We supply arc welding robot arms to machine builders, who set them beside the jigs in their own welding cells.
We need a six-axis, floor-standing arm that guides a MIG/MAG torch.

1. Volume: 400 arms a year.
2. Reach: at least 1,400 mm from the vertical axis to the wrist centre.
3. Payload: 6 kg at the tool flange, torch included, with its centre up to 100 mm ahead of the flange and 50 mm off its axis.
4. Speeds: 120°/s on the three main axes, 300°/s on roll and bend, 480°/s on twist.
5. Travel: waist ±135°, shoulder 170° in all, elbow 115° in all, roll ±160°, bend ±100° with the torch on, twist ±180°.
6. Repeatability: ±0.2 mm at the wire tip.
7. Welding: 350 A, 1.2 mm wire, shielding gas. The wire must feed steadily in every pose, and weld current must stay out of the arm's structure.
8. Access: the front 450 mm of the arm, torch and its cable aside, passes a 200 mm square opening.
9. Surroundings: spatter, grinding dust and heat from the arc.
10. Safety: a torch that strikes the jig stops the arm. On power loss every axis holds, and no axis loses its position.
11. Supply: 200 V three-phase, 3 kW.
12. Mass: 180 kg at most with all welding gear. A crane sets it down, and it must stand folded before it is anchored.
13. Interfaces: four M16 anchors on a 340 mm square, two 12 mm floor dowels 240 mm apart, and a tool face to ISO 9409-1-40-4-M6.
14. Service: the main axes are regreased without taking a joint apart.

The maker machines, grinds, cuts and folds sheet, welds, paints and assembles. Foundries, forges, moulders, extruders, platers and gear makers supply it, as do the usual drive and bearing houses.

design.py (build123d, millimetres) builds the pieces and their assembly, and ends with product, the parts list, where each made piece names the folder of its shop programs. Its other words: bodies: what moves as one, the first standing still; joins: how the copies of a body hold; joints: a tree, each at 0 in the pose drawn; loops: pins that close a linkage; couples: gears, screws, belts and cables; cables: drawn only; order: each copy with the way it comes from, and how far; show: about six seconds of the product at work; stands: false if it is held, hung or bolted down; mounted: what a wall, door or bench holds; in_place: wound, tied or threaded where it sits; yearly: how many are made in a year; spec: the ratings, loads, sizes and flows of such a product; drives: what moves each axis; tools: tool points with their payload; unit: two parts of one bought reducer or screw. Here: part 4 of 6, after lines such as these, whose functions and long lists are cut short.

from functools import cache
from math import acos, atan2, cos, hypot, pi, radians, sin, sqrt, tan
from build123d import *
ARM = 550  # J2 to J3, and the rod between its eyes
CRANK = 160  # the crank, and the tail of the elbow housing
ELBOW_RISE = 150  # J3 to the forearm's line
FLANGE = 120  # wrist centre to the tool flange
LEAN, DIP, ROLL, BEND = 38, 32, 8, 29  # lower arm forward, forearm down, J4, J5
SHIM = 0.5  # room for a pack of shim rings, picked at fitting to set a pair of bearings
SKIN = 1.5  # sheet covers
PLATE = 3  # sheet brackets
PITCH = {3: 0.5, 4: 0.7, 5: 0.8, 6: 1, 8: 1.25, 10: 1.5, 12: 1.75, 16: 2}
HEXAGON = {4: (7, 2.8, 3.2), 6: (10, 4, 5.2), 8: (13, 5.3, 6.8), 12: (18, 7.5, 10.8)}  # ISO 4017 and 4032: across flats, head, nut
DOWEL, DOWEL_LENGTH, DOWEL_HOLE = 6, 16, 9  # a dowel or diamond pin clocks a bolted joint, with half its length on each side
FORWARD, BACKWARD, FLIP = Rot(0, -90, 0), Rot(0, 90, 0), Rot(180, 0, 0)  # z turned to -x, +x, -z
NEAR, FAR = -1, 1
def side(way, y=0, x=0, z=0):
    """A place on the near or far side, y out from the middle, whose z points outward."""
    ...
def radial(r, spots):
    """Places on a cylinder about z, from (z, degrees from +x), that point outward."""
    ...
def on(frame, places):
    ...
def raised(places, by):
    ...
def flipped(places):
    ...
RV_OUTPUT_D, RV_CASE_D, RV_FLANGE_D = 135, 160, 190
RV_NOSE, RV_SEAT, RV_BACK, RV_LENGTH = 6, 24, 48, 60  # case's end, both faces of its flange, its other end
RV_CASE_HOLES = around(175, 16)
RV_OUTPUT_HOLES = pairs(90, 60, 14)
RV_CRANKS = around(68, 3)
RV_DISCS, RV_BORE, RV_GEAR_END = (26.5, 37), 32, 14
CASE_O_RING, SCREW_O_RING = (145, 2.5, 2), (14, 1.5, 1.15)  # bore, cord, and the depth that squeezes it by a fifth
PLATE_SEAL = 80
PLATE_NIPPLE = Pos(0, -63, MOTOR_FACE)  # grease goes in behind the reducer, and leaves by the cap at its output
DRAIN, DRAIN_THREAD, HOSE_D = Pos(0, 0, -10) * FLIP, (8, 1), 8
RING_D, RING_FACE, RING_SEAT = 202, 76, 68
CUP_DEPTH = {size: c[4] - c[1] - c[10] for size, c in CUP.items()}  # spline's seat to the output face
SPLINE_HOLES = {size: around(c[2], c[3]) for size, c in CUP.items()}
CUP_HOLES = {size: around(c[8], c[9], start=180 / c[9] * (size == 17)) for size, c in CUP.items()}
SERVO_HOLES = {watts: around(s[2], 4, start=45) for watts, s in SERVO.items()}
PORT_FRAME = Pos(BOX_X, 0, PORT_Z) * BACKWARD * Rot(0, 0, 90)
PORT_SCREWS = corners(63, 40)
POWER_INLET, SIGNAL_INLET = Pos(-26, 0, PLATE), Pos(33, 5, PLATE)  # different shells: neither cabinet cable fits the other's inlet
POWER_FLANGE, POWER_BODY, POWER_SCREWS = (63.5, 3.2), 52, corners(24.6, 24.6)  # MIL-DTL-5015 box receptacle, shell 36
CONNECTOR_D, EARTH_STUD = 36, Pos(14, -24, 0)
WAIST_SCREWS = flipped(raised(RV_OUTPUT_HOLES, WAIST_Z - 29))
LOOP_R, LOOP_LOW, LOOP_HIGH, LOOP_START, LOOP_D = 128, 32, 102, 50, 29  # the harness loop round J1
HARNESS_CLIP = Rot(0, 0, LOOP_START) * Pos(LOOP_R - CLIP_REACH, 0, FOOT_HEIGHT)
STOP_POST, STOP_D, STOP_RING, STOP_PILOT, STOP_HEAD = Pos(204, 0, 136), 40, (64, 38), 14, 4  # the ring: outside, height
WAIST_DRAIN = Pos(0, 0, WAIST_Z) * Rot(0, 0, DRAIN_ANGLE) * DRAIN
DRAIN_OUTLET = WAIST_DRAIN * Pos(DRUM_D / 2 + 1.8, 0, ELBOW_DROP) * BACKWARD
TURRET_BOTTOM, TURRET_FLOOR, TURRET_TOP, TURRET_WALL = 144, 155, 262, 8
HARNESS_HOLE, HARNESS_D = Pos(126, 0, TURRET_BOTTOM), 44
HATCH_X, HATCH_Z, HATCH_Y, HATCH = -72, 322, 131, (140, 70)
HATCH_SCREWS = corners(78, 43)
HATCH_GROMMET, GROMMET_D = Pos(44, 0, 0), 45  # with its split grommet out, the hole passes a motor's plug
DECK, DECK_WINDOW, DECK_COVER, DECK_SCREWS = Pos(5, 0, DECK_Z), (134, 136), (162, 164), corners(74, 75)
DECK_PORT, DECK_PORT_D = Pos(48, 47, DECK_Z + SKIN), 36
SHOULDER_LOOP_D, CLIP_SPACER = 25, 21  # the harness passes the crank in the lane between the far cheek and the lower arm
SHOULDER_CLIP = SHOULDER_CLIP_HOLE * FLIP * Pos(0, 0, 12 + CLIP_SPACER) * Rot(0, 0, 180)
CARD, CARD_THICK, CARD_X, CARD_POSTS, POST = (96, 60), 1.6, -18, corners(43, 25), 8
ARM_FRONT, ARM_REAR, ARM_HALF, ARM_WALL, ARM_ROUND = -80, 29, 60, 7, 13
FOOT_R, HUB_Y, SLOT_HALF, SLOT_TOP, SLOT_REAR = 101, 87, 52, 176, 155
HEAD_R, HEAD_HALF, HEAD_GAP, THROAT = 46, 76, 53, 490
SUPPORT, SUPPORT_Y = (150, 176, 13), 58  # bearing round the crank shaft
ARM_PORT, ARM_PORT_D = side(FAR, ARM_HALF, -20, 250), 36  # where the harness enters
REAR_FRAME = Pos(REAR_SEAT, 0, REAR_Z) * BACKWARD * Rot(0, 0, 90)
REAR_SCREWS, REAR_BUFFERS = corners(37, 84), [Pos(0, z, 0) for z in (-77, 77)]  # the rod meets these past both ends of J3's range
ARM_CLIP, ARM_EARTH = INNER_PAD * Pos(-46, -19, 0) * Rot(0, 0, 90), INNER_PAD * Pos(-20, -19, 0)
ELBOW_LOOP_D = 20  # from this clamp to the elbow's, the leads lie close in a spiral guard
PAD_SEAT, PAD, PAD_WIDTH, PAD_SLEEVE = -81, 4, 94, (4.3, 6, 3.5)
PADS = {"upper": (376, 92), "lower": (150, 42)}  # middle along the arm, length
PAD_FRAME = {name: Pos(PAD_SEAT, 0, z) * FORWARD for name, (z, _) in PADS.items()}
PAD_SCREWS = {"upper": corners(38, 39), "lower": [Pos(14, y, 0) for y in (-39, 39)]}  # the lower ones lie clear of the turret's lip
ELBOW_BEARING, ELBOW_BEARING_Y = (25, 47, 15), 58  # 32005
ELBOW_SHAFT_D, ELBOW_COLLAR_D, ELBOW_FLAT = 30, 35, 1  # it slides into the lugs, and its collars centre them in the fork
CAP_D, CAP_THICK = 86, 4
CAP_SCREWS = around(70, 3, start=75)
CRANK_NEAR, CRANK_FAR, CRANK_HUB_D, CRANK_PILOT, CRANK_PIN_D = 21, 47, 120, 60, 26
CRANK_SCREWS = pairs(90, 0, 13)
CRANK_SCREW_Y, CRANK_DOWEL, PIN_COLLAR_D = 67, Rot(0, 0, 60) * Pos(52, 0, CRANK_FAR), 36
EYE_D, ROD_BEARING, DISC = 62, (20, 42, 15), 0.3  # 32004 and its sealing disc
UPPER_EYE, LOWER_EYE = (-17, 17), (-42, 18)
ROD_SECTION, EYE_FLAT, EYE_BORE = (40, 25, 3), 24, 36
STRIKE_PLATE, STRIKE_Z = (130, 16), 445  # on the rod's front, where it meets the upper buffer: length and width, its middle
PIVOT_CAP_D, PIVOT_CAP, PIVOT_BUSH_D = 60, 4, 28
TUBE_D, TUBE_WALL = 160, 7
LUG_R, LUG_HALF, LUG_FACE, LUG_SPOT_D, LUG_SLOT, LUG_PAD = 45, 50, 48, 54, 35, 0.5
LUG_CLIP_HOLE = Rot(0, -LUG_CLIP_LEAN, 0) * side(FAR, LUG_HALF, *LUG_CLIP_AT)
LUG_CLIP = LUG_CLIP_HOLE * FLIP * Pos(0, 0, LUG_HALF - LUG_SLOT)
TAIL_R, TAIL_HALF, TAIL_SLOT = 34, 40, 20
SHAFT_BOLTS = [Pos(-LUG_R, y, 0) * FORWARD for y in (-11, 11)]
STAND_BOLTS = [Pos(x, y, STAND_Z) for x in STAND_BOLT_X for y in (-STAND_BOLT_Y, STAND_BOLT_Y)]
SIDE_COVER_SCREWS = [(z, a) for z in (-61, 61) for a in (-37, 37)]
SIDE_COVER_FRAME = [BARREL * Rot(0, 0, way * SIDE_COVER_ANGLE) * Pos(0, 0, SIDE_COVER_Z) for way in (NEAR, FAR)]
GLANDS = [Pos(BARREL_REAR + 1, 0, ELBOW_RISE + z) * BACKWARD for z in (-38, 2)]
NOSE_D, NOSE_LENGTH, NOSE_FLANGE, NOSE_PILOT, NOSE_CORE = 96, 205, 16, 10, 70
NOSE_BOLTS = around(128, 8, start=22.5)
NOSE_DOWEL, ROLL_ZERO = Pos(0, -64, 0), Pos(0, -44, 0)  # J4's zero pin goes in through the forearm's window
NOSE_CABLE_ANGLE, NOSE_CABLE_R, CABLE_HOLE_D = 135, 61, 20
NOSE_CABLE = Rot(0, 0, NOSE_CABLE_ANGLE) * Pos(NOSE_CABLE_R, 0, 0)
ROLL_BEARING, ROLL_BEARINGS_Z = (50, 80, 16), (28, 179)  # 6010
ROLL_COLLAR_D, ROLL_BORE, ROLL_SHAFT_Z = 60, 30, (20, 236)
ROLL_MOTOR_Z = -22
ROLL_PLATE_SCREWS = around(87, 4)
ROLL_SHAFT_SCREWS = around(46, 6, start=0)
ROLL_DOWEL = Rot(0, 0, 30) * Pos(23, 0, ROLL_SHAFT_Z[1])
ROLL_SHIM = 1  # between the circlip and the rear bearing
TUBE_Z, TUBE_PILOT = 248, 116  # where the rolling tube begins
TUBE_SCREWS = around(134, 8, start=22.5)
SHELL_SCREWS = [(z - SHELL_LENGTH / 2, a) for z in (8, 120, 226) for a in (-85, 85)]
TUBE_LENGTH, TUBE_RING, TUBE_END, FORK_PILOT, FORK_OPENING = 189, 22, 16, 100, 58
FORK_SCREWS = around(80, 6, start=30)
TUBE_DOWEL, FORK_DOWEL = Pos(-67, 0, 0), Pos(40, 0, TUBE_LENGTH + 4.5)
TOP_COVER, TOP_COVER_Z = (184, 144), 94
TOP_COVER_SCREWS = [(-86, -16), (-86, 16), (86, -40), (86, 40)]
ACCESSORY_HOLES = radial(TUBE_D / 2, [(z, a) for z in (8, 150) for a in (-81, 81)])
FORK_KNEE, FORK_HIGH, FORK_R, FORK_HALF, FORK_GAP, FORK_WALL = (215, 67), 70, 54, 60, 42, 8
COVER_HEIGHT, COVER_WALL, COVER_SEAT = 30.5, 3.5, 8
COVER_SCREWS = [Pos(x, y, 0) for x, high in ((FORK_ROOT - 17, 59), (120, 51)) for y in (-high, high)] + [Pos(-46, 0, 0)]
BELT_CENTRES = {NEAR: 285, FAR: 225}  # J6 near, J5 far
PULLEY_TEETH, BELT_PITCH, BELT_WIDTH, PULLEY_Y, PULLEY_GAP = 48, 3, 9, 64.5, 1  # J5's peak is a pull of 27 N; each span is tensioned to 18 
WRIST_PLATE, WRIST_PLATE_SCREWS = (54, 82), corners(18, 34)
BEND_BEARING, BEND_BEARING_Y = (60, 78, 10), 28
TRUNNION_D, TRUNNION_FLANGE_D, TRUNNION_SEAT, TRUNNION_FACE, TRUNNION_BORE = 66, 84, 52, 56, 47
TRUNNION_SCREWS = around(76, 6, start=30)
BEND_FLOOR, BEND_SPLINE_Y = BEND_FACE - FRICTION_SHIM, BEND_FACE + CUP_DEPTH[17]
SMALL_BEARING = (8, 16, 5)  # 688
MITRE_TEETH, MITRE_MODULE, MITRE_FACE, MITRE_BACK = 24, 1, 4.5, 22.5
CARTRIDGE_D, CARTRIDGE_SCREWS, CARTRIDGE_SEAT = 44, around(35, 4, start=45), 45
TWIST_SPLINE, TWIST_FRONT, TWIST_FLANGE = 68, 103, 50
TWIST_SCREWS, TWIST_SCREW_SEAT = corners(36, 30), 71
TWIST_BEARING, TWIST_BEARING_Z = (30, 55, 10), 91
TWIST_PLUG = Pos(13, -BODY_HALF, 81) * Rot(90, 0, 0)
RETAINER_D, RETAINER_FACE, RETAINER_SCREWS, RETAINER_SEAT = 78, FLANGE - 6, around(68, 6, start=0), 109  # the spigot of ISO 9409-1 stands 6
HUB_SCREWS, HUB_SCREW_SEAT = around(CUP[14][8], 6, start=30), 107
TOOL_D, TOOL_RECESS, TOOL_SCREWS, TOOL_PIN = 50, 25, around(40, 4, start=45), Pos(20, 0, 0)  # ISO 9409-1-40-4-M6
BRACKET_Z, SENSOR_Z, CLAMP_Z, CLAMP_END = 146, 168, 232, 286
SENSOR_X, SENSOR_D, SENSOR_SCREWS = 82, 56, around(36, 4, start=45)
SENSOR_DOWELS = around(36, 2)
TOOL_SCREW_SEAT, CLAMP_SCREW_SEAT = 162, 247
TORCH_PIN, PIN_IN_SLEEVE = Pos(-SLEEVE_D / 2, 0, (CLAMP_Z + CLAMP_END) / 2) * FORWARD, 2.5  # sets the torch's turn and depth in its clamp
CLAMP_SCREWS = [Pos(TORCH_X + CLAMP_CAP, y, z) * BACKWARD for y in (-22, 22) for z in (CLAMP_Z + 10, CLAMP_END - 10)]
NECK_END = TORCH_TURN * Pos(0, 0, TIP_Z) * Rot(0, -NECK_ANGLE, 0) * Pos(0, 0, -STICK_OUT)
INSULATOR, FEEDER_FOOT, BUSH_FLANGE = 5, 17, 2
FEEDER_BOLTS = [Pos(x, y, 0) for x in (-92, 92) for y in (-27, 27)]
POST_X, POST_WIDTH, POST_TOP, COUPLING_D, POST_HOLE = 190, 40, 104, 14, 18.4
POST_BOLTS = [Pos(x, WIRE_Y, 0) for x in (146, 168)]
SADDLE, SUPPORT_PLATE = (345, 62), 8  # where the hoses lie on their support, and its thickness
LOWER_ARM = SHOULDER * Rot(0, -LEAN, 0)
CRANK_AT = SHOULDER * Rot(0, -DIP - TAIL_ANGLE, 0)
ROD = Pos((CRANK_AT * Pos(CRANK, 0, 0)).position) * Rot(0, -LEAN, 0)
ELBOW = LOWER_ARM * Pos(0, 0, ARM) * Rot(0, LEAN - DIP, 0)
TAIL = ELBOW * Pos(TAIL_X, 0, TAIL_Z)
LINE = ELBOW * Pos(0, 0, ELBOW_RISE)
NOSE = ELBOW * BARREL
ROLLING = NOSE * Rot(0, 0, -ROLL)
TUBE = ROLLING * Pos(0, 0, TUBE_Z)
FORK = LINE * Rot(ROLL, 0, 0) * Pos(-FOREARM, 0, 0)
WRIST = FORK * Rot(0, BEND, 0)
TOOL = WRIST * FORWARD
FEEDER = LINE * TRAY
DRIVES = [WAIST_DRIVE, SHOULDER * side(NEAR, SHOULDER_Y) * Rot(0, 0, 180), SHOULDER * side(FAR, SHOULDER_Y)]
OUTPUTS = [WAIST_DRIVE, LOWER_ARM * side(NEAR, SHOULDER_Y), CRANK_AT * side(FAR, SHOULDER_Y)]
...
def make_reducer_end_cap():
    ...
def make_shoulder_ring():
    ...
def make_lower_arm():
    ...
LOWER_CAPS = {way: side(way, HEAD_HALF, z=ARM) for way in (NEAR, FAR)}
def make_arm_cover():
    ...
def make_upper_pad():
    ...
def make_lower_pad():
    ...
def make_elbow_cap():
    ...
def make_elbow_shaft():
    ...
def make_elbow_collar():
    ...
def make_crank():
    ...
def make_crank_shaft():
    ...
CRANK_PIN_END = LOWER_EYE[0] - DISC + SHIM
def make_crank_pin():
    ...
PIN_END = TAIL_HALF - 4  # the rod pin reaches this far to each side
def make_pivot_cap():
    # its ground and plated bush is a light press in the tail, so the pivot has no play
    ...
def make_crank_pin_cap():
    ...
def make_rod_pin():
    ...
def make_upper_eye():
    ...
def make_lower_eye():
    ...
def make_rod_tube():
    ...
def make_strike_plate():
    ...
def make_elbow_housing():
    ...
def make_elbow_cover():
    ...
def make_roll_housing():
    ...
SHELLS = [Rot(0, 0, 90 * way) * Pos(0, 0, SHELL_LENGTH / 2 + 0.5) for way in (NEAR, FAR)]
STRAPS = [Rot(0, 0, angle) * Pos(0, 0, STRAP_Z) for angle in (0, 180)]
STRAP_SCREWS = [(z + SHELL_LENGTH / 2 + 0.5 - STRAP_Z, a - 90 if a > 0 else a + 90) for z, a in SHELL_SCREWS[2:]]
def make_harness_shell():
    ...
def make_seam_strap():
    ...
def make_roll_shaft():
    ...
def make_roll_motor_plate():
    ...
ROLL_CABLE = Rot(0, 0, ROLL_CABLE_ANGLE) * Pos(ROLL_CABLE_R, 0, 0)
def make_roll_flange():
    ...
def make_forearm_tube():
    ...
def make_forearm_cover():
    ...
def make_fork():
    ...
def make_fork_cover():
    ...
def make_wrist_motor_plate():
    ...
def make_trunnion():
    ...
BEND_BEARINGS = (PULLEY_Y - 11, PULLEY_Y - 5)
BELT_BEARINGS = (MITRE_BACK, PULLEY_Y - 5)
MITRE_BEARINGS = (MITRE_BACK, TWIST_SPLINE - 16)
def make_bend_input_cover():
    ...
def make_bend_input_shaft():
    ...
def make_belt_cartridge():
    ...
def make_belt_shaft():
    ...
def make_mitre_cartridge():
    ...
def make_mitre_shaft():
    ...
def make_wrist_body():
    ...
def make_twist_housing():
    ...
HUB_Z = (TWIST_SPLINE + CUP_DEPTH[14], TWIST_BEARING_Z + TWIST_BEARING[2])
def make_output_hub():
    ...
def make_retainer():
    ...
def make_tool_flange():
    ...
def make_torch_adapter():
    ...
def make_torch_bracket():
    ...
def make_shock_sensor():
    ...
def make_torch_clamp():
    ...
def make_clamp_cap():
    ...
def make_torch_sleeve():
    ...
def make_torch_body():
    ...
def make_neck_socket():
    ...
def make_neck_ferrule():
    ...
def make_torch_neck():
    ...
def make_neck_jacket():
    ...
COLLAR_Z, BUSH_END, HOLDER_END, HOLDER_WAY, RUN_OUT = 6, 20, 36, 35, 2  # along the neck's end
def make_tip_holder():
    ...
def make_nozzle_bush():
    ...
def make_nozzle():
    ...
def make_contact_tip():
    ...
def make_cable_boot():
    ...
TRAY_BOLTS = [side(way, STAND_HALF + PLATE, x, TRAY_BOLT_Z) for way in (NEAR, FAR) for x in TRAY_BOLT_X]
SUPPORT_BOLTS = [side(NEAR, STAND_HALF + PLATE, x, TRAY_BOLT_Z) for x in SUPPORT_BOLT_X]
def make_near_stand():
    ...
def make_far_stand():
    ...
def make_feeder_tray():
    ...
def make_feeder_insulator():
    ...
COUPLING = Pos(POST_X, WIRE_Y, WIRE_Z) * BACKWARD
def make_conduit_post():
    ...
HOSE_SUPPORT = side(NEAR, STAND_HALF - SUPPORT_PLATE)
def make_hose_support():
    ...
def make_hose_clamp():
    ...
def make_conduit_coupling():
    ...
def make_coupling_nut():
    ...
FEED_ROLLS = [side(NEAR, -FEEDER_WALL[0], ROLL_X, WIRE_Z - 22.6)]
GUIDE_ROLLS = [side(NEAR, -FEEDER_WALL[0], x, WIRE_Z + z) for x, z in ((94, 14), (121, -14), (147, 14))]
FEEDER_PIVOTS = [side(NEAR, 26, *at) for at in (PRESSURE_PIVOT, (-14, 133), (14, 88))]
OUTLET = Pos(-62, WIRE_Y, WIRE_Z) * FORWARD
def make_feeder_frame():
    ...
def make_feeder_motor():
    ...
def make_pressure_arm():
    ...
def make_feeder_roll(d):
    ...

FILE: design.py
@cache
def make_pivot_bolt():
    with BuildPart() as bolt:
        add(stepped([(18, 0, 2), (13, 2, 8)], edge=0.8))
        socket(8, 6, 4)
    return bolt.part


def make_cable_plug():
    with BuildPart() as plug:
        add(spun([(0, -16), (8, -16), (8, 0), (19, 0), (22, 8), (22, 52), (25, 58), (25, 76), (21, 84), (17.5, 176), (0, 176)], 1))
    return plug.part


# ================================================================ places that depend on the pieces
EYES = [ROD * side(FAR) * Rot(0, 0, -90), ROD * side(FAR, z=ARM) * Rot(0, 0, 90)]
PULLEYS = raised([WRIST_MOTORS[way] * FLIP * Pos(0, 0, -FORK_HALF) for way in (NEAR, FAR)] + [BODY_SIDES[NEAR], CHEEKS[FAR]], PULLEY_Y + PULLEY_GAP)
BELT_Y = PULLEY_Y + PULLEY_GAP + PULLEY_HUB / 2
MESH = Rot(0, 0, 180 / MITRE_TEETH)
WAVE_SCREWS = [on(frame, wave_screws(size)) for frame, size in ((ROLL_CUP, 20), (BEND_CUP, 17), (TOOL * MESH * Pos(0, 0, TWIST_SPLINE) * FLIP, 14))]
EARTH = PORT_FRAME * EARTH_STUD * FLIP
EARTH_TERMINAL = EARTH * Pos(0, 0, HEXAGON[6][2])
PAD_HOLES = [LOWER_ARM * PAD_FRAME[name] * p for name in PADS for p in PAD_SCREWS[name]]
UNDER_FEEDER = on(FEEDER, flipped(raised(FEEDER_BOLTS, -PLATE)))
ELBOW_PLUGS = [ELBOW * Pos(60, 52, ELBOW_RISE + z) * FORWARD for z in (-21, -5, 11, 27)]  # behind the far cover
FOREARM_PLUGS = [TUBE * Pos(30, y, TOP_COVER_Z) * Rot(0, 0, 90) for y in (24, 8, -8, -24)]  # under the forearm's cover
DIAMOND_PINS = (flipped([CRANK_AT * side(FAR) * CRANK_DOWEL, NOSE * NOSE_DOWEL * Rot(0, 0, 90), ROLLING * ROLL_DOWEL, TUBE * FORK_DOWEL]) + [TUBE * TUBE_DOWEL]
                + [SENSOR * Pos(0, 0, SENSOR_Z) * SENSOR_DOWELS[1], SENSOR * Pos(0, 0, CLAMP_Z) * SENSOR_DOWELS[1] * FLIP])


def eye_bearings(eye, ends):
    return [eye * Pos(0, 0, ends[0] + ROD_BEARING[2]) * FLIP, eye * Pos(0, 0, ends[1] - ROD_BEARING[2])]


def cup_screws(size):
    return raised(CUP_HOLES[size], cup_boss(size) - CUP_DEPTH[size])


if __name__ == "__main__":
    assembly = Compound(children=[
        Pos() * make_base(),  # Base-1
        PORT_FRAME * make_connector_plate(),  # Connector plate-1
        *on_each(on(PORT_FRAME, raised(PORT_SCREWS, PLATE)), make_cap_screw(5, 12)),  # Connector plate screw
        PORT_FRAME * SIGNAL_INLET * make_connector(),  # Connector-1
        PORT_FRAME * SIGNAL_INLET * Pos(0, 0, -PLATE - 5) * make_connector_nut(),  # Connector nut-1
        PORT_FRAME * POWER_INLET * make_power_connector(),  # Power connector-1
        *on_each(on(PORT_FRAME * POWER_INLET, raised(POWER_SCREWS, POWER_FLANGE[1])), make_cap_screw(4, 12)),  # Power connector screw, thread lock
        *on_each(on(PORT_FRAME * POWER_INLET, flipped(raised(POWER_SCREWS, -PLATE))), make_nut(4)),  # Power connector nut
        PORT_FRAME * EARTH_STUD * Pos(0, 0, PLATE) * make_hexagon_bolt(6, 20),  # Earth stud-1
        EARTH * make_nut(6),  # Earth stud nut-1
        EARTH_TERMINAL * make_terminal(),  # Earth terminal-1
        EARTH_TERMINAL * make_terminal_sleeve(),  # Earth terminal sleeve-1
        EARTH * Pos(0, 0, HEXAGON[6][2] + 1) * make_lock_nut(),  # Earth lock nut-1
        STOP_POST * make_stop_post(),  # Stop post-1
        STOP_POST * make_ring(STOP_D, *STOP_RING),  # Stop buffer-1
        STOP_POST * Pos(0, 0, STOP_RING[1] + STOP_HEAD) * make_cap_screw(16, 80),  # Stop screw-1
        *on_each(WAIST_SCREWS, make_cap_screw(12, 45)),  # Waist screw
        HARNESS_CLIP * make_harness_clamp(LOOP_D),  # Harness clamp-1
        HARNESS_CLIP * Pos(0, 0, 4) * make_cap_screw(6, 16),  # Harness clamp screw-1
        Pos() * make_turret(),  # Turret-1
        Pos(HARNESS_HOLE.position.X, 0, TURRET_FLOOR) * make_harness_grommet(HARNESS_D, LOOP_D, 12.6),  # Harness grommet-1
        SHOULDER_CLIP * Pos(0, 0, -CLIP_SPACER) * make_washer(6.4, 12, CLIP_SPACER),  # Clamp spacer-1
        SHOULDER_CLIP * make_harness_clamp(SHOULDER_LOOP_D),  # Shoulder clamp-1
        SHOULDER_CLIP * Pos(0, 0, 4) * make_washer(6.4, 12, 1.6),  # Shoulder clamp washer-1
        SHOULDER_CLIP * Pos(0, 0, 5.6) * make_cap_screw(6, 40),  # Shoulder clamp screw-1
        DECK * make_turret_cover(),  # Turret cover-1
        DECK_PORT * make_harness_grommet(DECK_PORT_D, SHOULDER_LOOP_D, SKIN),  # Cover grommet-1
        *on_each(on(DECK, raised(DECK_SCREWS, SKIN)), make_button_screw(4, 10)),  # Turret cover screw
        *on_each(TURRET_BUFFERS + [BACK_STOP], make_buffer()),  # Buffer
        *on_each(DRIVES, make_reducer_case()),  # Reducer case
        *on_each(raised(DRIVES, RV_NOSE + 1), make_seal(RV_OUTPUT_D, 149, 7, 0.8)),  # Reducer seal
        OUTPUTS[0] * make_reducer_carrier(True),  # Waist reducer carrier-1
        OUTPUTS[1] * make_reducer_carrier(False),  # Reducer carrier-1
        OUTPUTS[2] * make_reducer_carrier(False),  # Reducer carrier-2
        *on_each([OUTPUTS[0] * Pos(0, 0, z) for z in RV_DISCS], make_reducer_disc()),  # Reducer disc
        *on_each([OUTPUTS[1] * Pos(0, 0, z) for z in RV_DISCS], make_reducer_disc()),  # Reducer disc
        *on_each([OUTPUTS[2] * Pos(0, 0, z) for z in RV_DISCS], make_reducer_disc()),  # Reducer disc
        *on_each(on(OUTPUTS[0], RV_CRANKS), make_reducer_crankshaft()),  # Reducer crankshaft
        *on_each(on(OUTPUTS[1], RV_CRANKS), make_reducer_crankshaft()),  # Reducer crankshaft

        *on_each(on(OUTPUTS[2], RV_CRANKS), make_reducer_crankshaft()),  # Reducer crankshaft
        DRIVES[0] * make_reducer_input_gear(),  # Reducer input gear-1
        DRIVES[1] * make_reducer_input_gear(),  # Reducer input gear-2
        DRIVES[2] * make_reducer_input_gear(),  # Reducer input gear-3
        DRIVES[0] * Pos(0, 0, RV_GEAR_END - 1) * make_washer(6.2, 10, 1),  # Gear sealing ring-1
        DRIVES[1] * Pos(0, 0, RV_GEAR_END - 1) * make_washer(6.2, 10, 1),  # Gear sealing ring-2
        DRIVES[2] * Pos(0, 0, RV_GEAR_END - 1) * make_washer(6.2, 10, 1),  # Gear sealing ring-3
        DRIVES[0] * Pos(0, 0, RV_GEAR_END - 1) * FLIP * make_cap_screw(6, 55),  # Gear bolt, thread lock-1
        DRIVES[1] * Pos(0, 0, RV_GEAR_END - 1) * FLIP * make_cap_screw(6, 55),  # Gear bolt, thread lock-2
        DRIVES[2] * Pos(0, 0, RV_GEAR_END - 1) * FLIP * make_cap_screw(6, 55),  # Gear bolt, thread lock-3
        OUTPUTS[0] * make_reducer_end_cap(),  # Reducer end cap-1
        OUTPUTS[1] * make_reducer_end_cap(),  # Reducer end cap-2
        OUTPUTS[2] * make_reducer_end_cap(),  # Reducer end cap-3
        MOTORS[0] * Pos(0, 0, -18) * make_key(),  # Motor key-1
        MOTORS[1] * Pos(0, 0, -18) * make_key(),  # Motor key-2
        MOTORS[2] * Pos(0, 0, -18) * make_key(),  # Motor key-3
        *on_each(DRIVES, make_motor_plate()),  # Motor plate
        *on_each(flipped(raised(DRIVES, PLATE_SEAL + 7)), make_seal(28, 40, 7)),  # Input seal
        *on_each(raised(DRIVES, RV_LENGTH + CASE_O_RING[2] / 2), make_o_ring(*CASE_O_RING[:2])),  # Case O-ring
        OUTPUTS[1] * DRAIN * make_set_screw(8, 8),  # Drain plug-1
        OUTPUTS[2] * DRAIN * make_set_screw(8, 8),  # Drain plug-2
        WAIST_DRAIN * make_drain_elbow(),  # Drain elbow-1
        DRAIN_OUTLET * make_drain_outlet(),  # Drain outlet-1
        *on_each([drive * PLATE_NIPPLE for drive in DRIVES], make_nipple()),  # Grease nipple
        MOTORS[0] * make_servo_case(750),  # Servo 750 W case-1
        MOTORS[2] * make_servo_case(750),  # Servo 750 W case-2
        MOTORS[0] * make_servo_stator(750),  # Servo 750 W stator-1
        MOTORS[2] * make_servo_stator(750),  # Servo 750 W stator-2
        MOTORS[0] * make_servo_rotor(750),  # Servo 750 W rotor-1
        MOTORS[2] * make_servo_rotor(750),  # Servo 750 W rotor-2
        MOTORS[0] * make_servo_brake(750),  # Servo 750 W brake-1
        MOTORS[2] * make_servo_brake(750),  # Servo 750 W brake-2
        MOTORS[0] * make_servo_encoder(750),  # Servo 750 W encoder-1
        MOTORS[2] * make_servo_encoder(750),  # Servo 750 W encoder-2
        MOTORS[1] * make_servo_case(1000),  # Servo 1000 W case-1
        MOTORS[1] * make_servo_stator(1000),  # Servo 1000 W stator-1
        MOTORS[1] * make_servo_rotor(1000),  # Servo 1000 W rotor-1
        MOTORS[1] * make_servo_brake(1000),  # Servo 1000 W brake-1
        MOTORS[1] * make_servo_encoder(1000),  # Servo 1000 W encoder-1
        *on_each([motor * p for motor in MOTORS for p in raised(SERVO_HOLES[750], servo_ends(750)[0])], make_cap_screw(6, 20)),  # Motor screw
        *on_each(DRIVES[1:], make_shoulder_ring()),  # Shoulder ring
        *on_each(on(DRIVES[0], flipped(raised(RV_CASE_HOLES, RV_SEAT))), make_cap_screw(8, 60)),  # Case screw
        *on_each([drive * p for drive in DRIVES[1:] for p in raised(RV_CASE_HOLES, RING_SEAT)], make_cap_screw(8, 60)),  # Case screw
        *on_each(on(OUTPUTS[1], raised(RV_OUTPUT_HOLES, RV_LENGTH)), make_cap_screw(12, 80)),  # Output screw
        *on_each(on(OUTPUTS[2], raised(RV_OUTPUT_HOLES, RV_LENGTH)), make_cap_screw(12, 80)),  # Output screw
        *on_each(on(OUTPUTS[1], raised(RV_OUTPUT_HOLES, -SCREW_O_RING[2] / 2)), make_o_ring(*SCREW_O_RING[:2])),  # Output O-ring
        *on_each(on(OUTPUTS[2], raised(RV_OUTPUT_HOLES, -SCREW_O_RING[2] / 2)), make_o_ring(*SCREW_O_RING[:2])),  # Output O-ring
        HATCHES[FAR] * make_battery_cover(),  # Battery cover-1
        HATCHES[NEAR] * make_service_cover(),  # Service cover-1
        CARD_AT * make_battery_card(),  # Battery card-1
        *on_each(on(CARD_AT, raised(CARD_POSTS, -POST)), make_hexagon_standoff_standoff()),  # Standoff
        *on_each(on(CARD_AT, raised(CARD_POSTS, CARD_THICK)) + on(CARD_AT, flipped(raised(CARD_POSTS, -POST - SKIN))), make_button_screw(3, 5)),  # Card screw
        *on_each([HATCHES[way] * HATCH_GROMMET for way in (NEAR, FAR)], make_grommet()),  # Grommet
        *on_each([HATCHES[way] * p for way in (NEAR, FAR) for p in raised(HATCH_SCREWS, SKIN)], make_button_screw(4, 10)),  # Hatch screw
        LOWER_ARM * make_lower_arm(),  # Lower arm-1
        LOWER_ARM * ARM_PORT * make_harness_grommet(ARM_PORT_D, SHOULDER_LOOP_D, ARM_HALF - SLOT_HALF),  # Arm grommet-1
        LOWER_ARM * REAR_FRAME * make_arm_cover(),  # Arm cover-1
        LOWER_ARM * PAD_FRAME["upper"] * make_upper_pad(),  # Upper pad-1
        LOWER_ARM * PAD_FRAME["lower"] * make_lower_pad(),  # Lower pad-1
        *on_each(on(LOWER_ARM * REAR_FRAME, raised(REAR_SCREWS, SKIN)), make_button_screw(4, 10)),  # Arm cover screw
        *on_each(on(LOWER_ARM * REAR_FRAME, raised(REAR_BUFFERS, SKIN)), make_buffer()),  # Buffer
        LOWER_ARM * ARM_CLIP * make_harness_clamp(ELBOW_LOOP_D),  # Elbow clamp-1
        LOWER_ARM * ARM_CLIP * Pos(0, 0, 4) * make_cap_screw(6, 14),  # Arm clamp screw-1
        LOWER_ARM * ARM_EARTH * make_terminal(),  # Earth terminal-2
        LOWER_ARM * ARM_EARTH * make_terminal_sleeve(),  # Earth terminal sleeve-2
        LOWER_ARM * ARM_EARTH * Pos(0, 0, 1) * make_cap_screw(6, 10),  # Earth screw, thread lock-1
        *on_each(PAD_HOLES, make_washer(*PAD_SLEEVE)),  # Pad sleeve
        *on_each(raised(PAD_HOLES, PAD_SLEEVE[2]), make_button_screw(4, 10)),  # Pad screw
        LOWER_ARM * side(FAR, SUPPORT_Y) * make_ball_ring(SUPPORT, False),  # Crank bearing outer ring-1
        LOWER_ARM * side(FAR, SUPPORT_Y) * make_ball_ring(SUPPORT, True),  # Crank bearing inner ring-1
        CRANK_AT * side(FAR) * make_crank(),  # Crank-1
        CRANK_AT * side(FAR) * make_crank_shaft(),  # Crank shaft-1
        *on_each(on(CRANK_AT * side(FAR, CRANK_SCREW_Y), CRANK_SCREWS), make_cap_screw(10, 45)),  # Crank screw
        CRANK_AT * side(FAR, x=CRANK) * make_crank_pin(),  # Crank pin-1
        CRANK_AT * side(FAR, CRANK_FAR, CRANK) * make_washer(13, 35, 5),  # Crank pin washer-1
        CRANK_AT * side(FAR, CRANK_FAR + 5, CRANK) * make_hexagon_bolt(12, 20),  # Crank pin bolt, thread lock-1
        *on_each(DIAMOND_PINS, make_diamond_pin()),  # Diamond pin
        CRANK_AT * side(NEAR, 1 - LOWER_EYE[0], CRANK) * make_crank_pin_cap(),  # Crank pin cap-1
        ROD * make_rod_tube(),  # Rod tube-1
        ROD * Pos(-ROD_SECTION[0] / 2, 0, STRIKE_Z) * FORWARD * make_strike_plate(),  # Strike plate-1
        EYES[1] * make_upper_eye(),  # Upper eye-1
        EYES[0] * make_lower_eye(),  # Lower eye-1
        *on_each(eye_bearings(EYES[0], LOWER_EYE), make_taper_ring(ROD_BEARING, False)),  # Rod bearing outer ring
        *on_each(eye_bearings(EYES[1], UPPER_EYE), make_taper_ring(ROD_BEARING, False)),  # Rod bearing outer ring
        *on_each(eye_bearings(EYES[0], LOWER_EYE), make_taper_ring(ROD_BEARING, True)),  # Rod bearing inner ring
        *on_each(eye_bearings(EYES[1], UPPER_EYE), make_taper_ring(ROD_BEARING, True)),  # Rod bearing inner ring
        *on_each(raised(eye_bearings(EYES[0], LOWER_EYE), ROD_BEARING[2]), make_sealing_disc()),  # Rod sealing disc
        *on_each(raised(eye_bearings(EYES[1], UPPER_EYE), ROD_BEARING[2]), make_sealing_disc()),  # Rod sealing disc
        CRANK_AT * side(NEAR, -CRANK_PIN_END, CRANK) * make_washer(8.1, 13.9, SHIM),  # Pivot shim-1
        *on_each([TAIL * side(way, PIN_END) for way in (NEAR, FAR)], make_washer(8.1, 13.9, SHIM)),  # Pivot shim
        TAIL * side(FAR) * make_rod_pin(),  # Rod pin-1
        *on_each([TAIL * side(way, TAIL_HALF) for way in (NEAR, FAR)], make_pivot_cap()),  # Pivot cap
        CRANK_AT * side(NEAR, PIVOT_CAP - 0.5 - LOWER_EYE[0], CRANK) * make_button_screw(8, 20),  # Pivot screw, thread lock-1
        *on_each([TAIL * side(way, TAIL_HALF + PIVOT_CAP - 1.5) for way in (NEAR, FAR)], make_button_screw(8, 20)),  # Pivot screw, thread lock
        ELBOW * make_elbow_housing(),  # Elbow housing-1
        ELBOW * LUG_CLIP * make_harness_clamp(ELBOW_LOOP_D),  # Elbow clamp-2
        ELBOW * LUG_CLIP_HOLE * make_cap_screw(6, 30),  # Elbow clamp screw-1
        ELBOW * LUG_CLIP * Pos(0, 0, 4) * make_lock_nut(),  # Elbow clamp nut-1
        ELBOW * side(FAR) * make_elbow_shaft(),  # Elbow shaft-1
        ELBOW * side(FAR) * make_elbow_collar(),  # Elbow collar-1
        *on_each(on(ELBOW, raised(SHAFT_BOLTS, 35 + ELBOW_SHAFT_D / 2 - ELBOW_FLAT - LUG_R)), make_hexagon_bolt(6, 35)),  # Shaft bolt, thread lock
        *on_each([ELBOW * side(way, ELBOW_BEARING_Y + ELBOW_BEARING[2]) * FLIP for way in (NEAR, FAR)], make_taper_ring(ELBOW_BEARING, False)),  # Elbow bearing outer ring
        *on_each([ELBOW * side(way, ELBOW_BEARING_Y + ELBOW_BEARING[2]) * FLIP for way in (NEAR, FAR)], make_taper_ring(ELBOW_BEARING, True)),  # Elbow bearing inner ring
        *on_each([ELBOW * side(way, HEAD_GAP) for way in (NEAR, FAR)], make_seal(35, 47, 5)),  # Elbow seal
        *on_each([ELBOW * side(way, ELBOW_BEARING_Y + ELBOW_BEARING[2]) for way in (NEAR, FAR)], make_washer(37.1, 46.9, SHIM)),  # Elbow shim
        *on_each(on(LOWER_ARM, LOWER_CAPS.values()), make_elbow_cap()),  # Elbow cap
        *on_each([LOWER_ARM * cap * p for cap in LOWER_CAPS.values() for p in raised(CAP_SCREWS, CAP_THICK)], make_button_screw(5, 14)),  # Elbow cap screw
        *on_each(on(ELBOW, SIDE_COVER_FRAME), make_elbow_cover()),  # Elbow cover
        *on_each([ELBOW * frame * p for frame in SIDE_COVER_FRAME for p in radial(TUBE_D / 2 + SKIN, SIDE_COVER_SCREWS)], make_button_screw(4, 8)),  # Elbow cover screw
        *on_each(on(ELBOW, GLANDS), make_gland()),  # Gland
        NOSE * make_roll_housing(),  # Roll housing-1
        *on_each(on(NOSE, raised(NOSE_BOLTS, NOSE_FLANGE)), make_cap_screw(8, 30)),  # Roll housing screw
        *on_each([NOSE * Pos(0, 0, z) for z in ROLL_BEARINGS_Z], make_ball_ring(ROLL_BEARING, False)),  # Roll bearing outer ring
        *on_each([NOSE * Pos(0, 0, z) for z in ROLL_BEARINGS_Z], make_ball_ring(ROLL_BEARING, True)),  # Roll bearing inner ring
        NOSE * Pos(0, 0, NOSE_LENGTH) * FLIP * make_seal(60, 80, 8),  # Roll seal-1
        ROLLING * make_roll_shaft(),  # Roll shaft-1
        ROLLING * Pos(0, 0, ROLL_BEARINGS_Z[0] - ROLL_SHIM - EXTERNAL_CIRCLIP_T) * make_external_circlip_ring(),  # Circlip-1
        ROLLING * Pos(0, 0, ROLL_BEARINGS_Z[0] - ROLL_SHIM) * make_washer(50.1, 61.9, ROLL_SHIM),  # Roll shim-1
        NOSE * NOSE_CABLE * Pos(0, 0, NOSE_FLANGE) * make_bush(15, CABLE_HOLE_D + 0.4, 16, 24),  # Coil bush-1
        ROLLING * ROLL_CABLE * Pos(0, 0, ROLL_SHAFT_Z[1]) * FLIP * make_bush(15, CABLE_HOLE_D + 0.4, 16, 24),  # Coil bush-2
        ROLL_CUP * make_circular_spline(20),  # Roll circular spline-1
        ROLL_CUP * Rot(0, 0, ROLL) * make_flexspline(20),  # Roll flexspline-1
        ROLL_CUP * make_wave_generator(20),  # Roll wave generator-1
        NOSE * make_roll_motor_plate(),  # Roll motor plate-1
        *on_each(on(NOSE, flipped(raised(ROLL_PLATE_SCREWS, ROLL_MOTOR_Z))), make_cap_screw(4, 20)),  # Roll plate screw
        *on_each(on(ROLL_CUP, flipped(SPLINE_HOLES[20])), make_cap_screw(3, 12)),  # Roll spline screw
        ROLL_MOTOR * make_servo_case(200),  # Servo 200 W case-1
        ROLL_MOTOR * make_servo_stator(200),  # Servo 200 W stator-1
        ROLL_MOTOR * make_servo_rotor(200),  # Servo 200 W rotor-1
        ROLL_MOTOR * make_servo_brake(200),  # Servo 200 W brake-1
        ROLL_MOTOR * make_servo_encoder(200),  # Servo 200 W encoder-1
        *on_each(on(ROLL_MOTOR, raised(SERVO_HOLES[200], servo_ends(200)[0])), make_cap_screw(4, 12)),  # Roll motor screw
        *on_each(on(NOSE, SHELLS), make_harness_shell()),  # Harness shell
        *on_each(on(NOSE, STRAPS), make_seam_strap()),  # Seam strap
        *on_each([NOSE * shell * p for shell in SHELLS for p in radial(TUBE_D / 2, SHELL_SCREWS[:2])], make_button_screw(4, 8)),  # Shell screw
        *on_each([NOSE * strap * p for strap in STRAPS for p in radial(TUBE_D / 2, STRAP_SCREWS)], make_button_screw(4, 6)),  # Seam screw
        ROLLING * make_roll_flange(),  # Roll flange-1
        *on_each(on(ROLLING, raised(ROLL_SHAFT_SCREWS, TUBE_Z + 5)), make_cap_screw(6, 30)),  # Roll flange screw
        TUBE * make_forearm_tube(),  # Forearm tube-1
        *on_each(on(ROLLING, flipped(raised(TUBE_SCREWS, ROLL_SHAFT_Z[1]))), make_cap_screw(6, 25)),  # Tube screw
        TUBE * Pos(0, 0, TOP_COVER_Z) * make_forearm_cover(),  # Forearm cover-1
        *on_each(on(TUBE * Pos(0, 0, TOP_COVER_Z), radial(TUBE_D / 2 + SKIN, TOP_COVER_SCREWS)), make_button_screw(4, 8)),  # Forearm cover screw
        *on_each(on(TUBE, ACCESSORY_HOLES), make_button_screw(4, 6)),  # Blanking screw
        FORK * make_fork(),  # Fork-1
        *on_each(on(TUBE, flipped(raised(FORK_SCREWS, TUBE_LENGTH - TUBE_END))), make_cap_screw(8, 35)),  # Fork screw
        *on_each(raised(CHEEKS.values(), FORK_HALF), make_fork_cover()),  # Fork cover
        *on_each([cheek * p for cheek in CHEEKS.values() for p in raised(COVER_SCREWS, FORK_HALF + COVER_SEAT)], make_cap_screw(4, 16)),  # Fork cover screw
        WRIST_MOTORS[NEAR] * make_servo_case(100),  # Servo 100 W case-1
        WRIST_MOTORS[FAR] * make_servo_case(100),  # Servo 100 W case-2
        WRIST_MOTORS[NEAR] * make_servo_stator(100),  # Servo 100 W stator-1
        WRIST_MOTORS[FAR] * make_servo_stator(100),  # Servo 100 W stator-2
        WRIST_MOTORS[NEAR] * make_servo_rotor(100),  # Servo 100 W rotor-1
        WRIST_MOTORS[FAR] * make_servo_rotor(100),  # Servo 100 W rotor-2
        WRIST_MOTORS[NEAR] * make_servo_brake(100),  # Servo 100 W brake-1
        WRIST_MOTORS[FAR] * make_servo_brake(100),  # Servo 100 W brake-2
        WRIST_MOTORS[NEAR] * make_servo_encoder(100),  # Servo 100 W encoder-1
        WRIST_MOTORS[FAR] * make_servo_encoder(100),  # Servo 100 W encoder-2
        *on_each(list(WRIST_DRIVES.values()), make_wrist_motor_plate()),  # Wrist motor plate
        *on_each([drive * p for drive in WRIST_DRIVES.values() for p in raised(SERVO_HOLES[100], PLATE)], make_button_screw(3, 8)),  # Wrist motor screw
        *on_each([drive * p for drive in WRIST_DRIVES.values() for p in raised(WRIST_PLATE_SCREWS, PLATE)], make_button_screw(4, 10)),  # Wrist plate screw, thread lock
        PULLEYS[0] * make_pulley(),  # Pulley-1
        PULLEYS[1] * make_pulley(),  # Pulley-2
        PULLEYS[2] * make_pulley(),  # Pulley-3
        PULLEYS[3] * make_pulley(),  # Pulley-4
        *on_each(on(PULLEYS[0], PULLEY_SCREWS), make_set_screw(4, 4)),  # Pulley set screw, thread lock
        *on_each(on(PULLEYS[1], PULLEY_SCREWS), make_set_screw(4, 4)),  # Pulley set screw, thread lock
        *on_each(on(PULLEYS[2], PULLEY_SCREWS), make_set_screw(4, 4)),  # Pulley set screw, thread lock
        *on_each(on(PULLEYS[3], PULLEY_SCREWS), make_set_screw(4, 4)),  # Pulley set screw, thread lock
        PULLEYS[2] * Pos(0, 0, -PULLEY_GAP) * make_washer(8.1, 9.9, PULLEY_GAP),  # Pulley shim-1
        PULLEYS[3] * Pos(0, 0, -PULLEY_GAP) * make_washer(8.1, 9.9, PULLEY_GAP),  # Pulley shim-2
        CHEEKS[NEAR] * Pos(0, 0, BELT_Y) * make_belt(BELT_CENTRES[NEAR]),  # Twist belt-1
        CHEEKS[FAR] * Pos(0, 0, BELT_Y) * make_belt(BELT_CENTRES[FAR]),  # Bend belt-1
        *on_each(list(CHEEKS.values()), make_trunnion()),  # Trunnion
        *on_each([cheek * p for cheek in CHEEKS.values() for p in raised(TRUNNION_SCREWS, TRUNNION_FACE)], make_cap_screw(4, 12)),  # Trunnion screw
        *on_each(raised(BODY_SIDES.values(), BEND_BEARING_Y), make_ball_ring(BEND_BEARING, False)),  # Bend bearing outer ring
        *on_each(raised(BODY_SIDES.values(), BEND_BEARING_Y), make_ball_ring(BEND_BEARING, True)),  # Bend bearing inner ring
        *on_each(raised(CHEEKS.values(), BEND_BEARING_Y + BEND_BEARING[2]), make_washer(60.1, 65.9, SHIM)),  # Bend shim
        BODY_SIDES[FAR] * Pos(0, 0, BEND_FLOOR) * make_friction_shim(),  # Friction shim-1
        WRIST * make_wrist_body(),  # Wrist body-1
        BEND_CUP * make_circular_spline(17),  # Bend circular spline-1
        BODY_SIDES[FAR] * Pos(0, 0, BEND_SPLINE_Y) * make_flexspline(17),  # Bend flexspline-1
        BEND_CUP * make_wave_generator(17),  # Bend wave generator-1
        CHEEKS[FAR] * make_bend_input_cover(),  # Bend input cover-1
        *on_each(on(CHEEKS[FAR], raised(SPLINE_HOLES[17], TRUNNION_FACE)), make_cap_screw(3, 20)),  # Bend spline screw
        CHEEKS[FAR] * make_bend_input_shaft(),  # Bend input shaft-1
        BODY_SIDES[NEAR] * make_belt_cartridge(),  # Belt cartridge-1
        *on_each(on(BODY_SIDES[NEAR], raised(CARTRIDGE_SCREWS, CARTRIDGE_SEAT)), make_cap_screw(3, 25)),  # Cartridge screw
        BODY_SIDES[NEAR] * make_belt_shaft(),  # Belt shaft-1
        TOOL * make_mitre_cartridge(),  # Mitre cartridge-1
        TOOL * MESH * make_mitre_shaft(),  # Mitre shaft-1
        *on_each([CHEEKS[FAR] * Pos(0, 0, z) for z in BEND_BEARINGS], make_ball_ring(SMALL_BEARING, False)),  # Input bearing outer ring
        *on_each([BODY_SIDES[NEAR] * Pos(0, 0, z) for z in BELT_BEARINGS], make_ball_ring(SMALL_BEARING, False)),  # Input bearing outer ring
        *on_each([TOOL * Pos(0, 0, z) for z in MITRE_BEARINGS], make_ball_ring(SMALL_BEARING, False)),  # Input bearing outer ring
        *on_each([CHEEKS[FAR] * Pos(0, 0, z) for z in BEND_BEARINGS], make_ball_ring(SMALL_BEARING, True)),  # Input bearing inner ring
        *on_each([BODY_SIDES[NEAR] * Pos(0, 0, z) for z in BELT_BEARINGS], make_ball_ring(SMALL_BEARING, True)),  # Input bearing inner ring
        *on_each([TOOL * Pos(0, 0, z) for z in MITRE_BEARINGS], make_ball_ring(SMALL_BEARING, True)),  # Input bearing inner ring
        BODY_SIDES[NEAR] * make_mitre_gear(),  # Mitre gear-1
        TOOL * MESH * make_mitre_gear(),  # Mitre gear-2
        BODY_SIDES[NEAR] * MITRE_SCREW * make_set_screw(4, 4),  # Mitre set screw, thread lock-1
        TOOL * MESH * MITRE_SCREW * make_set_screw(4, 4),  # Mitre set screw, thread lock-2
        TOOL * make_twist_housing(),  # Twist housing-1
        *on_each(on(TOOL, raised(TWIST_SCREWS, TWIST_SCREW_SEAT)), make_cap_screw(5, 25)),  # Twist housing screw
        TOOL * TWIST_PLUG * make_set_screw(8, 8),  # Grease plug-1
        TWIST_CUP * make_circular_spline(14),  # Twist circular spline-1
        TWIST_CUP * make_flexspline(14),  # Twist flexspline-1
        TOOL * MESH * Pos(0, 0, TWIST_SPLINE) * FLIP * make_wave_generator(14),  # Twist wave generator-1
        *on_each(on(TOOL, flipped(raised(SPLINE_HOLES[14], TWIST_FLANGE))), make_cap_screw(3, 25)),  # Twist spline screw
        *on_each(WAVE_SCREWS[0], make_set_screw(3, 3)),  # Wave set screw, thread lock
        *on_each(WAVE_SCREWS[1], make_set_screw(3, 3)),  # Wave set screw, thread lock
        *on_each(WAVE_SCREWS[2], make_set_screw(3, 3)),  # Wave set screw, thread lock
        *on_each(on(ROLL_CUP * Rot(0, 0, ROLL), cup_screws(20)), make_cap_screw(5, 10)),  # Cup screw, thread lock
        *on_each(on(BODY_SIDES[FAR] * Pos(0, 0, BEND_SPLINE_Y), cup_screws(17)), make_cap_screw(5, 10)),  # Cup screw, thread lock
        *on_each(on(TWIST_CUP, cup_screws(14)), make_cap_screw(4, 8)),  # Twist cup screw, thread lock
        TOOL * Pos(0, 0, TWIST_BEARING_Z) * make_crossed_ring(False),  # Twist bearing outer ring-1
        TOOL * Pos(0, 0, TWIST_BEARING_Z) * make_crossed_ring(True),  # Twist bearing inner ring-1
        TOOL * Pos(0, 0, TWIST_BEARING_Z - SHIM) * make_washer(30.1, 41.9, SHIM),  # Hub shim-1
        TOOL * Pos(0, 0, HUB_Z[1]) * make_washer(45.1, 54.9, SHIM),  # Retainer shim-1
        TOOL * make_output_hub(),  # Output hub-1
        TOOL * make_retainer(),  # Retainer-1
        *on_each(on(TOOL, raised(RETAINER_SCREWS, RETAINER_SEAT)), make_cap_screw(3, 12)),  # Retainer screw
        TOOL * Pos(0, 0, RETAINER_FACE - 1) * FLIP * make_seal(50, 58, 4),  # Twist seal-1
        TOOL * make_tool_flange(),  # Tool flange-1
        *on_each(on(TOOL, raised(HUB_SCREWS, HUB_SCREW_SEAT)), make_cap_screw(3, 12)),  # Hub screw
        TOOL * TOOL_PIN * Pos(0, 0, FLANGE - 8.5) * make_ring(0, 6, 40),  # Tool dowel-1
        TOOL * make_torch_adapter(),  # Torch adapter-1
        MOUNT * make_torch_bracket(),  # Torch bracket-1
        *on_each(on(TOOL, raised(TOOL_SCREWS, TOOL_SCREW_SEAT)), make_cap_screw(6, 50)),  # Tool screw
        SENSOR * make_shock_sensor(),  # Shock sensor-1
        *on_each(on(SENSOR, flipped(raised(SENSOR_SCREWS, BRACKET_Z))), make_cap_screw(5, 30)),  # Sensor screw
        MOUNT * make_torch_clamp(),  # Torch clamp-1
        *on_each([SENSOR * SENSOR_DOWELS[0] * Pos(0, 0, z - DOWEL_LENGTH / 2) for z in (SENSOR_Z, CLAMP_Z)], make_ring(0, DOWEL, DOWEL_LENGTH)),  # Torch dowel
        TORCH * TORCH_PIN * Pos(0, 0, -PIN_IN_SLEEVE) * make_ring(0, DOWEL, DOWEL_LENGTH),  # Torch dowel-3
        *on_each(on(SENSOR, raised(SENSOR_SCREWS, CLAMP_SCREW_SEAT)), make_cap_screw(5, 25)),  # Torch clamp screw
        MOUNT * make_clamp_cap(),  # Clamp cap-1
        *on_each(on(MOUNT, CLAMP_SCREWS), make_cap_screw(5, 35)),  # Clamp cap screw
        TORCH * make_torch_sleeve(),  # Torch sleeve-1
        TORCH * make_torch_body(),  # Torch body-1
        TORCH * make_neck_socket(),  # Neck socket-1
        TORCH * make_torch_neck(),  # Torch neck-1
        TORCH * make_neck_jacket(),  # Neck jacket-1
        TORCH * make_neck_ferrule(),  # Neck ferrule-1
        TOOL * NECK_END * make_tip_holder(),  # Tip holder-1
        TOOL * NECK_END * make_nozzle_bush(),  # Nozzle bush-1
        TOOL * NECK_END * make_nozzle(),  # Nozzle-1
        TOOL * NECK_END * Pos(0, 0, HOLDER_END) * make_contact_tip(),  # Contact tip-1
        TORCH * make_cable_boot(),  # Cable boot-1
        LINE * make_near_stand(),  # Near stand-1
        LINE * make_far_stand(),  # Far stand-1
        *on_each(on(LINE, raised(STAND_BOLTS, PLATE)), make_hexagon_bolt(8, 16)),  # Stand bolt, thread lock

        FEEDER * make_feeder_tray(),  # Feeder tray-1
        FEEDER * make_feeder_insulator(),  # Feeder insulator-1
        FEEDER * make_conduit_post(),  # Conduit post-1
        FEEDER * HOSE_SUPPORT * make_hose_support(),  # Hose support-1
        *on_each(on(FEEDER, TRAY_BOLTS + raised(POST_BOLTS, PLATE)), make_hexagon_bolt(6, 16)),  # Tray bolt
        *on_each(on(FEEDER, SUPPORT_BOLTS), make_hexagon_bolt(6, 20)),  # Support bolt
        *on_each(on(FEEDER, flipped(raised(SUPPORT_BOLTS, -PLATE - SUPPORT_PLATE) + raised(POST_BOLTS, -PLATE))), make_lock_nut()),  # Tray nut
        *on_each(on(FEEDER, flipped(raised(TRAY_BOLTS, -2 * PLATE))), make_nut(6)),  # Weld nut
        FEEDER * HOSE_SUPPORT * Pos(*SADDLE, 0) * make_hose_clamp(),  # Hose clamp-1
        FEEDER * HOSE_SUPPORT * Pos(*SADDLE, SUPPORT_PLATE) * make_cap_screw(6, 16),  # Hose clamp screw-1
        FEEDER * COUPLING * Pos(0, 0, BUSH_FLANGE) * make_conduit_coupling(),  # Conduit coupling-1
        FEEDER * COUPLING * make_bush(COUPLING_D + 0.2, POST_HOLE - 0.4, PLATE - 0.2, 28),  # Coupling bush-1
        FEEDER * COUPLING * Pos(0, 0, -PLATE - BUSH_FLANGE) * make_washer(COUPLING_D + 0.2, 28, BUSH_FLANGE),  # Coupling washer-1
        FEEDER * COUPLING * Pos(0, 0, -PLATE - BUSH_FLANGE - 7) * make_coupling_nut(),  # Coupling nut-1
        FEEDER * make_feeder_frame(),  # Feeder frame-1
        FEEDER * make_feeder_motor(),  # Feeder motor-1
        FEEDER * make_pressure_arm(),  # Feeder pressure arm-1
        *on_each(on(FEEDER, FEED_ROLLS), make_feeder_roll(44)),  # Feed roll
        *on_each(on(FEEDER, GUIDE_ROLLS), make_feeder_roll(27)),  # Straightening roll
        *on_each(on(FEEDER, FEEDER_PIVOTS), make_pivot_bolt()),  # Feeder pivot
        *on_each(UNDER_FEEDER, make_bush(6.2, 8.6, 7, 16)),  # Feeder bush
        *on_each(raised(UNDER_FEEDER, BUSH_FLANGE), make_washer(6.4, 12, 1.6)),  # Feeder washer
        *on_each(raised(UNDER_FEEDER, BUSH_FLANGE + 1.6), make_cap_screw(6, 25)),  # Feeder screw, thread lock
        FEEDER * OUTLET * make_cable_plug(),  # Cable plug-1
        *on_each(ELBOW_PLUGS[:2], make_lead_plug(-3)),  # Motor lead plug
        *on_each(FOREARM_PLUGS[:2], make_lead_plug(-3)),  # Motor lead plug
        *on_each(ELBOW_PLUGS[2:], make_lead_plug(3)),  # Encoder lead plug
        *on_each(FOREARM_PLUGS[2:], make_lead_plug(3)),  # Encoder lead plug
    ])


# ================================================================ the product
def each(name, first, last=None):
    """Copies first to last of a piece; with one number, from the first on."""
    return [f"{name}-{k}" for k in (range(first, last + 1) if last else range(1, first + 1))]


def point(frame, *at):
    return [round(v, 3) for v in (frame * Pos(*at)).position]


def way_of(frame, *along):
    return [round(v, 5) for v in ((frame * Pos(*along or (0, 0, 1))).position - frame.position).normalized()]


def thread(d, start, end, pitch=None, male=False):
    return {"male": male, "d": d, "pitch": pitch or PITCH[d], "from": [0, 0, start], "to": [0, 0, end]}


def threads(places, d, depth):
    return [{"male": False, "d": d, "pitch": PITCH[d], "from": point(p, 0, 0, 0), "to": point(p, 0, 0, -depth)} for p in places]


def made(material, finish, **more):
    return {"material": material, "finish": finish, **more}


def unit(title, material, finish, grams, tapped=None, **more):
    return {"bought": title, "material": material, "finish": finish, "grams": grams, **({"threads": tapped} if tapped else {}), **more}


def hinge(name, fixed, moves, frame, span=None, along=(0, 0, 1)):
    return {"name": name, "type": "hinge", "on": fixed, "moves": moves, "at": point(frame, 0, 0, 0), "axis": way_of(frame, *along), **({"range": span} if span else {})}


def servo(watts, k):
    return [f"Servo {watts} W {part}-{k}" for part in ("stator", "rotor", "case", "brake", "encoder")]


CYCLOID = "cycloidal reducer RV-40E, 153 to 1, 412 N m, with angular main bearings for 1666 N m tilting moment"
CUP_NAME = {size: f"strain wave reducer, cup component set {size}, {ratio} to 1, {torque} N m" for size, ratio, torque in ((14, 50, 5.4), (17, 80, 22), (20, 80, 34))}
SERVO_NAME = {watts: f"AC servo motor {watts} W, 200 V, 3000 rpm (4500 at most), {torque} N m, with oil seal, absolute encoder and 24 V brake {brake} N m"
              for watts, torque, brake in ((1000, 3.18, 4.9), (750, 2.4, 4.9), (200, 0.64, 1.27), (100, 0.32, 0.35))}
FEEDER_NAME = "MIG feeder unit, 42 V 90 W disc motor, with gas valve and straightener"
Y = (0, 1, 0)

# ---------------------------------------------------------------- cables
X, Z, DOWN = (1, 0, 0), (0, 0, 1), (0, 0, -1)


def via(body, frame, *stations):
    """Points of a cable on one body, each as (place, heading) in the frame."""
    return [[body, point(frame, *at), way_of(frame, *along)] for at, along in stations]


def circling(body, frame, r, *stations):
    """Points round the frame's z, each as (degrees, z, heading round, heading along)."""
    return [via(body, frame * Rot(0, 0, angle), ((r, 0, z), (0, turn, rise)))[0] for angle, z, turn, rise in stations]


def bundle(way, radius, count, start=0):
    """The leads of a harness, side by side round its middle line."""
    leads, last = [[] for _ in range(count)], Vector(way[0][2])
    across = Plane((0, 0, 0), z_dir=last).x_dir
    for body, at, along in way:
        ahead = Vector(along)
        across, last = across - (last + ahead) * (across.dot(ahead) / (1 + last.dot(ahead))), ahead
        for k, lead in enumerate(leads):
            lead.append([body, point(Pos(at), *across.rotate(Axis((0, 0, 0), ahead), start + 360 * k / count) * radius), along])
    return leads


def plugged(body, motor, watts, plug):
    """A lead's end at a motor's power plug (0) or encoder plug (1)."""
    return via(body, motor, (servo_plugs(watts)[plug], (0, -1, 0)))


def shoulder_lead(way, watts, plug):
    """Out through a cover's grommet, and up to the J2 or J3 motor from below."""
    motor, high = MOTORS[1 if way == NEAR else 2], 4 if plug else -3
    _, y, z = servo_plugs(watts)[plug]
    x = HATCH_X + HATCH_GROMMET.position.X
    return (via("turret", Pos(), ((x, way * (HATCH_Y - 6), HATCH_Z + high), (0, way, 0)), ((x, way * (HATCH_Y + 8), HATCH_Z + high), (0, way, 0)))
            + via("turret", motor, ((0, y + 20, z), (0, -1, 0))) + plugged("turret", motor, watts, plug))


def cable(d, finish, *parts):
    return {"d": d, "finish": finish, "through": [station for part in parts for station in part]}


# The loops of J1 and J4 roll: their bends travel half the joint's angle, and each leg is longer than that.
COIL_R, LANE_Y = 60, 75
